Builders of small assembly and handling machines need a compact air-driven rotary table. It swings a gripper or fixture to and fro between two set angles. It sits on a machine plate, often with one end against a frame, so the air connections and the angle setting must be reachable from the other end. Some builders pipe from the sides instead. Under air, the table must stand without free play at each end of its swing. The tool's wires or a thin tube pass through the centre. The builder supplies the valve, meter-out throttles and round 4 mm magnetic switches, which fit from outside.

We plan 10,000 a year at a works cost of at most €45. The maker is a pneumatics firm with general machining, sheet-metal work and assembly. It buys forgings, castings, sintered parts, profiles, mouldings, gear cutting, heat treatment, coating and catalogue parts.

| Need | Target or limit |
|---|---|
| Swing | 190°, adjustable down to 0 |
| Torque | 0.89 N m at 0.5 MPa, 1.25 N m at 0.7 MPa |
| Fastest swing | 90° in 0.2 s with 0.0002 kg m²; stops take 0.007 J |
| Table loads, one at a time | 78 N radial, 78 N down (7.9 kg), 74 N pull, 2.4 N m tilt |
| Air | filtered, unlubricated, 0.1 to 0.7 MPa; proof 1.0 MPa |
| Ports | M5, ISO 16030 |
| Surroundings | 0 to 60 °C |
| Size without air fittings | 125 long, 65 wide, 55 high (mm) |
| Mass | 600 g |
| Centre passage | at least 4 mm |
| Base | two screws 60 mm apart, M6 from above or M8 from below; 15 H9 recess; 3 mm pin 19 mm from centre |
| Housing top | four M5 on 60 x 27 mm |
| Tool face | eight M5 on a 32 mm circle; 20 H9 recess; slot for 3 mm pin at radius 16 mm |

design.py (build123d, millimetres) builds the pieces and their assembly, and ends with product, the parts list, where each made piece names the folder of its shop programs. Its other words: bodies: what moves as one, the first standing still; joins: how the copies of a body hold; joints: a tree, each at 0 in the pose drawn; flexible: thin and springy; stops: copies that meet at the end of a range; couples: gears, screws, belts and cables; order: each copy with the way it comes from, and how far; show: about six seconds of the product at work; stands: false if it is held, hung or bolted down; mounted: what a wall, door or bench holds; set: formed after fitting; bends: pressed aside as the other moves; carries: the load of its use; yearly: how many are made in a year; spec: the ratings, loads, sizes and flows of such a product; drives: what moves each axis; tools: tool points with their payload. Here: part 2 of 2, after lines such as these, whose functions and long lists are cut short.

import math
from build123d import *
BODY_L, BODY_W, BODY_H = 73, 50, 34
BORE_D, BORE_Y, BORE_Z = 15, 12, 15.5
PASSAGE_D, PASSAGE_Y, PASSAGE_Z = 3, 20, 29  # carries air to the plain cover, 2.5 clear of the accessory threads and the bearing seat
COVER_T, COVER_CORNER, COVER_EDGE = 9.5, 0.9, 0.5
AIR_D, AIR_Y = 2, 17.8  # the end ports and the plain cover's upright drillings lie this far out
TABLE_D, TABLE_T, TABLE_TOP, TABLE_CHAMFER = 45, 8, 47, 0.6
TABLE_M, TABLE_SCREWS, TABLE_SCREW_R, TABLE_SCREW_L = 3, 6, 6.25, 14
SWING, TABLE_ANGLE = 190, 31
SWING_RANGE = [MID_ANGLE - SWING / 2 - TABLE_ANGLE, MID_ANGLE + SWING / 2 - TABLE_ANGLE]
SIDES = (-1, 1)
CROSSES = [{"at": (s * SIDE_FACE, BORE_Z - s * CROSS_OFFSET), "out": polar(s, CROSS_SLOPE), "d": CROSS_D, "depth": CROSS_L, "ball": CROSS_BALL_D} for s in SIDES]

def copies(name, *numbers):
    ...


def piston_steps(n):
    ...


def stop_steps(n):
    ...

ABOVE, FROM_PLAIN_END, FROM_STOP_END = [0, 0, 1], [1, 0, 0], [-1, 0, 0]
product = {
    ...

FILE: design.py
    # The payload is the 78 N axial rating. The stops take 0.007 J: 0.0002 kg m2 at 0.2 s for 90 degrees, 0.005 kg m2 at 1 s; more needs the host's own shock absorbers.
    "tools": [{"on": "Table-1", "at": [0, 0, TABLE_TOP], "payload_kg": 7.9}],
    "order": [
        {"put": ["Body-1"]},
        {"put": ["Lower bearing outer ring-1", "Lower bearing inner ring-1"], "from": ABOVE, "travel": 40},
        # Each greased piston is pushed home into a timing gauge on the stop end, whose two D-shaped sockets take the noses by their flats and set roll and depth
        {"group": "near piston", "steps": piston_steps(1)},
        {"put": ["@near piston"], "from": FROM_PLAIN_END, "travel": 75},
        {"group": "far piston", "steps": piston_steps(2)},
        {"put": ["@far piston"], "from": FROM_PLAIN_END, "travel": 70},
        {"group": "pinion", "steps": [{"put": ["Pinion-1"]}, {"put": ["Upper bearing outer ring-1", "Upper bearing inner ring-1"], "from": ABOVE, "travel": 10}]},
        {"put": ["@pinion"], "from": ABOVE, "travel": 40},  # clocked by its pin hole, it slides into both racks and both seats without force; the gauge then comes off
        {"put": ["Bearing retainer-1"], "from": ABOVE, "travel": 10},
        {"put": copies("Retainer screw", 1, 2, 3, 4), "from": ABOVE, "travel": 15},
        {"group": "plain cover", "steps": [
            {"put": ["Plain cover-1"]},
            {"put": copies("Top ball plug", 1, 2), "from": ABOVE, "travel": 8},
            {"put": ["Side ball plug-1"], "from": [0, *CROSSES[0]["out"]], "travel": 8},
            {"put": ["Side ball plug-2"], "from": [0, *CROSSES[1]["out"]], "travel": 8},
            {"put": ["Plain gasket-1"], "from": FROM_STOP_END, "travel": 5}]},
        {"put": ["@plain cover"], "from": FROM_PLAIN_END, "travel": 15},
        {"put": copies("Cover screw", 1, 2, 3, 4), "from": FROM_PLAIN_END, "travel": 20},
        {"group": "stop cover", "steps": [{"put": ["Stop cover-1"]}, {"put": ["Stop gasket-1"], "from": FROM_PLAIN_END, "travel": 5}]},
        {"put": ["@stop cover"], "from": FROM_STOP_END, "travel": 15},
        {"put": copies("Cover screw", 5, 6, 7, 8), "from": FROM_STOP_END, "travel": 20},
        {"put": ["Parallel pin-1"], "from": ABOVE, "travel": 15},
        {"put": ["Table-1"], "from": ABOVE, "travel": 20},
        {"put": copies("Table screw", *range(1, TABLE_SCREWS + 1)), "from": ABOVE, "travel": 30},
        *stop_steps(1),
        *stop_steps(2),
        *[{"put": [f"Port plug-{n}", f"Port plug gasket-{n}"], "from": [0, side, 0], "travel": 8} for n, side in enumerate(SIDES, 1)],
        {"put": ["Name plate-1"], "from": FROM_PLAIN_END, "travel": 5},
    ],
    "show": [
        {"move": {"table": SWING_RANGE[0]}, "seconds": 0.4},
        {"move": {"table": SWING_RANGE[1]}, "seconds": 1.5},
        {"move": {"table": SWING_RANGE[0]}, "seconds": 1.5},
        {"move": {"table": SWING_RANGE[1]}, "seconds": 1.2},
        {"move": {"table": 0}, "seconds": 1.2},
    ],
    "stands": False,
    "mounted": ["Body-1"],
    "carries": [{"on": ["Table-1"], "newtons": 78}],
    "spec": {
        "grams": 530,
        "size": [None, 55, TABLE_TOP],  # over the port plugs
        "mates": [["Stop cover-1", "M5"], ["Table-1", "PCD 32"], ["Table-1", "M5"], ["Body-1", "M8"], ["Body-1", "M5"]],
        "loads": [
            {"on": "Table-1", "newtons": 78, "way": [0, 1, 0], "at": [0, -TABLE_D / 2, TABLE_TOP - TABLE_T / 2]},
            {"on": "Table-1", "newtons": 74, "way": [0, 0, 1], "at": [0, 0, TABLE_TOP]},
            {"on": "Table-1", "newtons": 107, "way": [0, 0, -1], "at": [TABLE_D / 2, 0, TABLE_TOP]},  # 2.4 N m of tilt
            {"joint": "table", "newton_metres": 1.25},
            {"in": "Body-1", "bar": 10}],
        "work": [{"drive": "near piston", "by": "fluid", "out": "table", "travel": SWING, "newtons": 890, "rated": 177}],
        # Each port feeds the near end of the bore beside it and the far end of the other
        "flows": [{"of": "air", "bar": 7, "bore": 1.5, "in": [-BODY_L / 2 - COVER_T + 1, s * AIR_Y, PASSAGE_Z], "out": out}
                  for s in SIDES for out in ([-BODY_L / 2 + 1, s * BORE_Y, BORE_Z + BORE_D / 3], [BODY_L / 2 - 1, -s * BORE_Y, BORE_Z + BORE_D / 3])],
    },
}
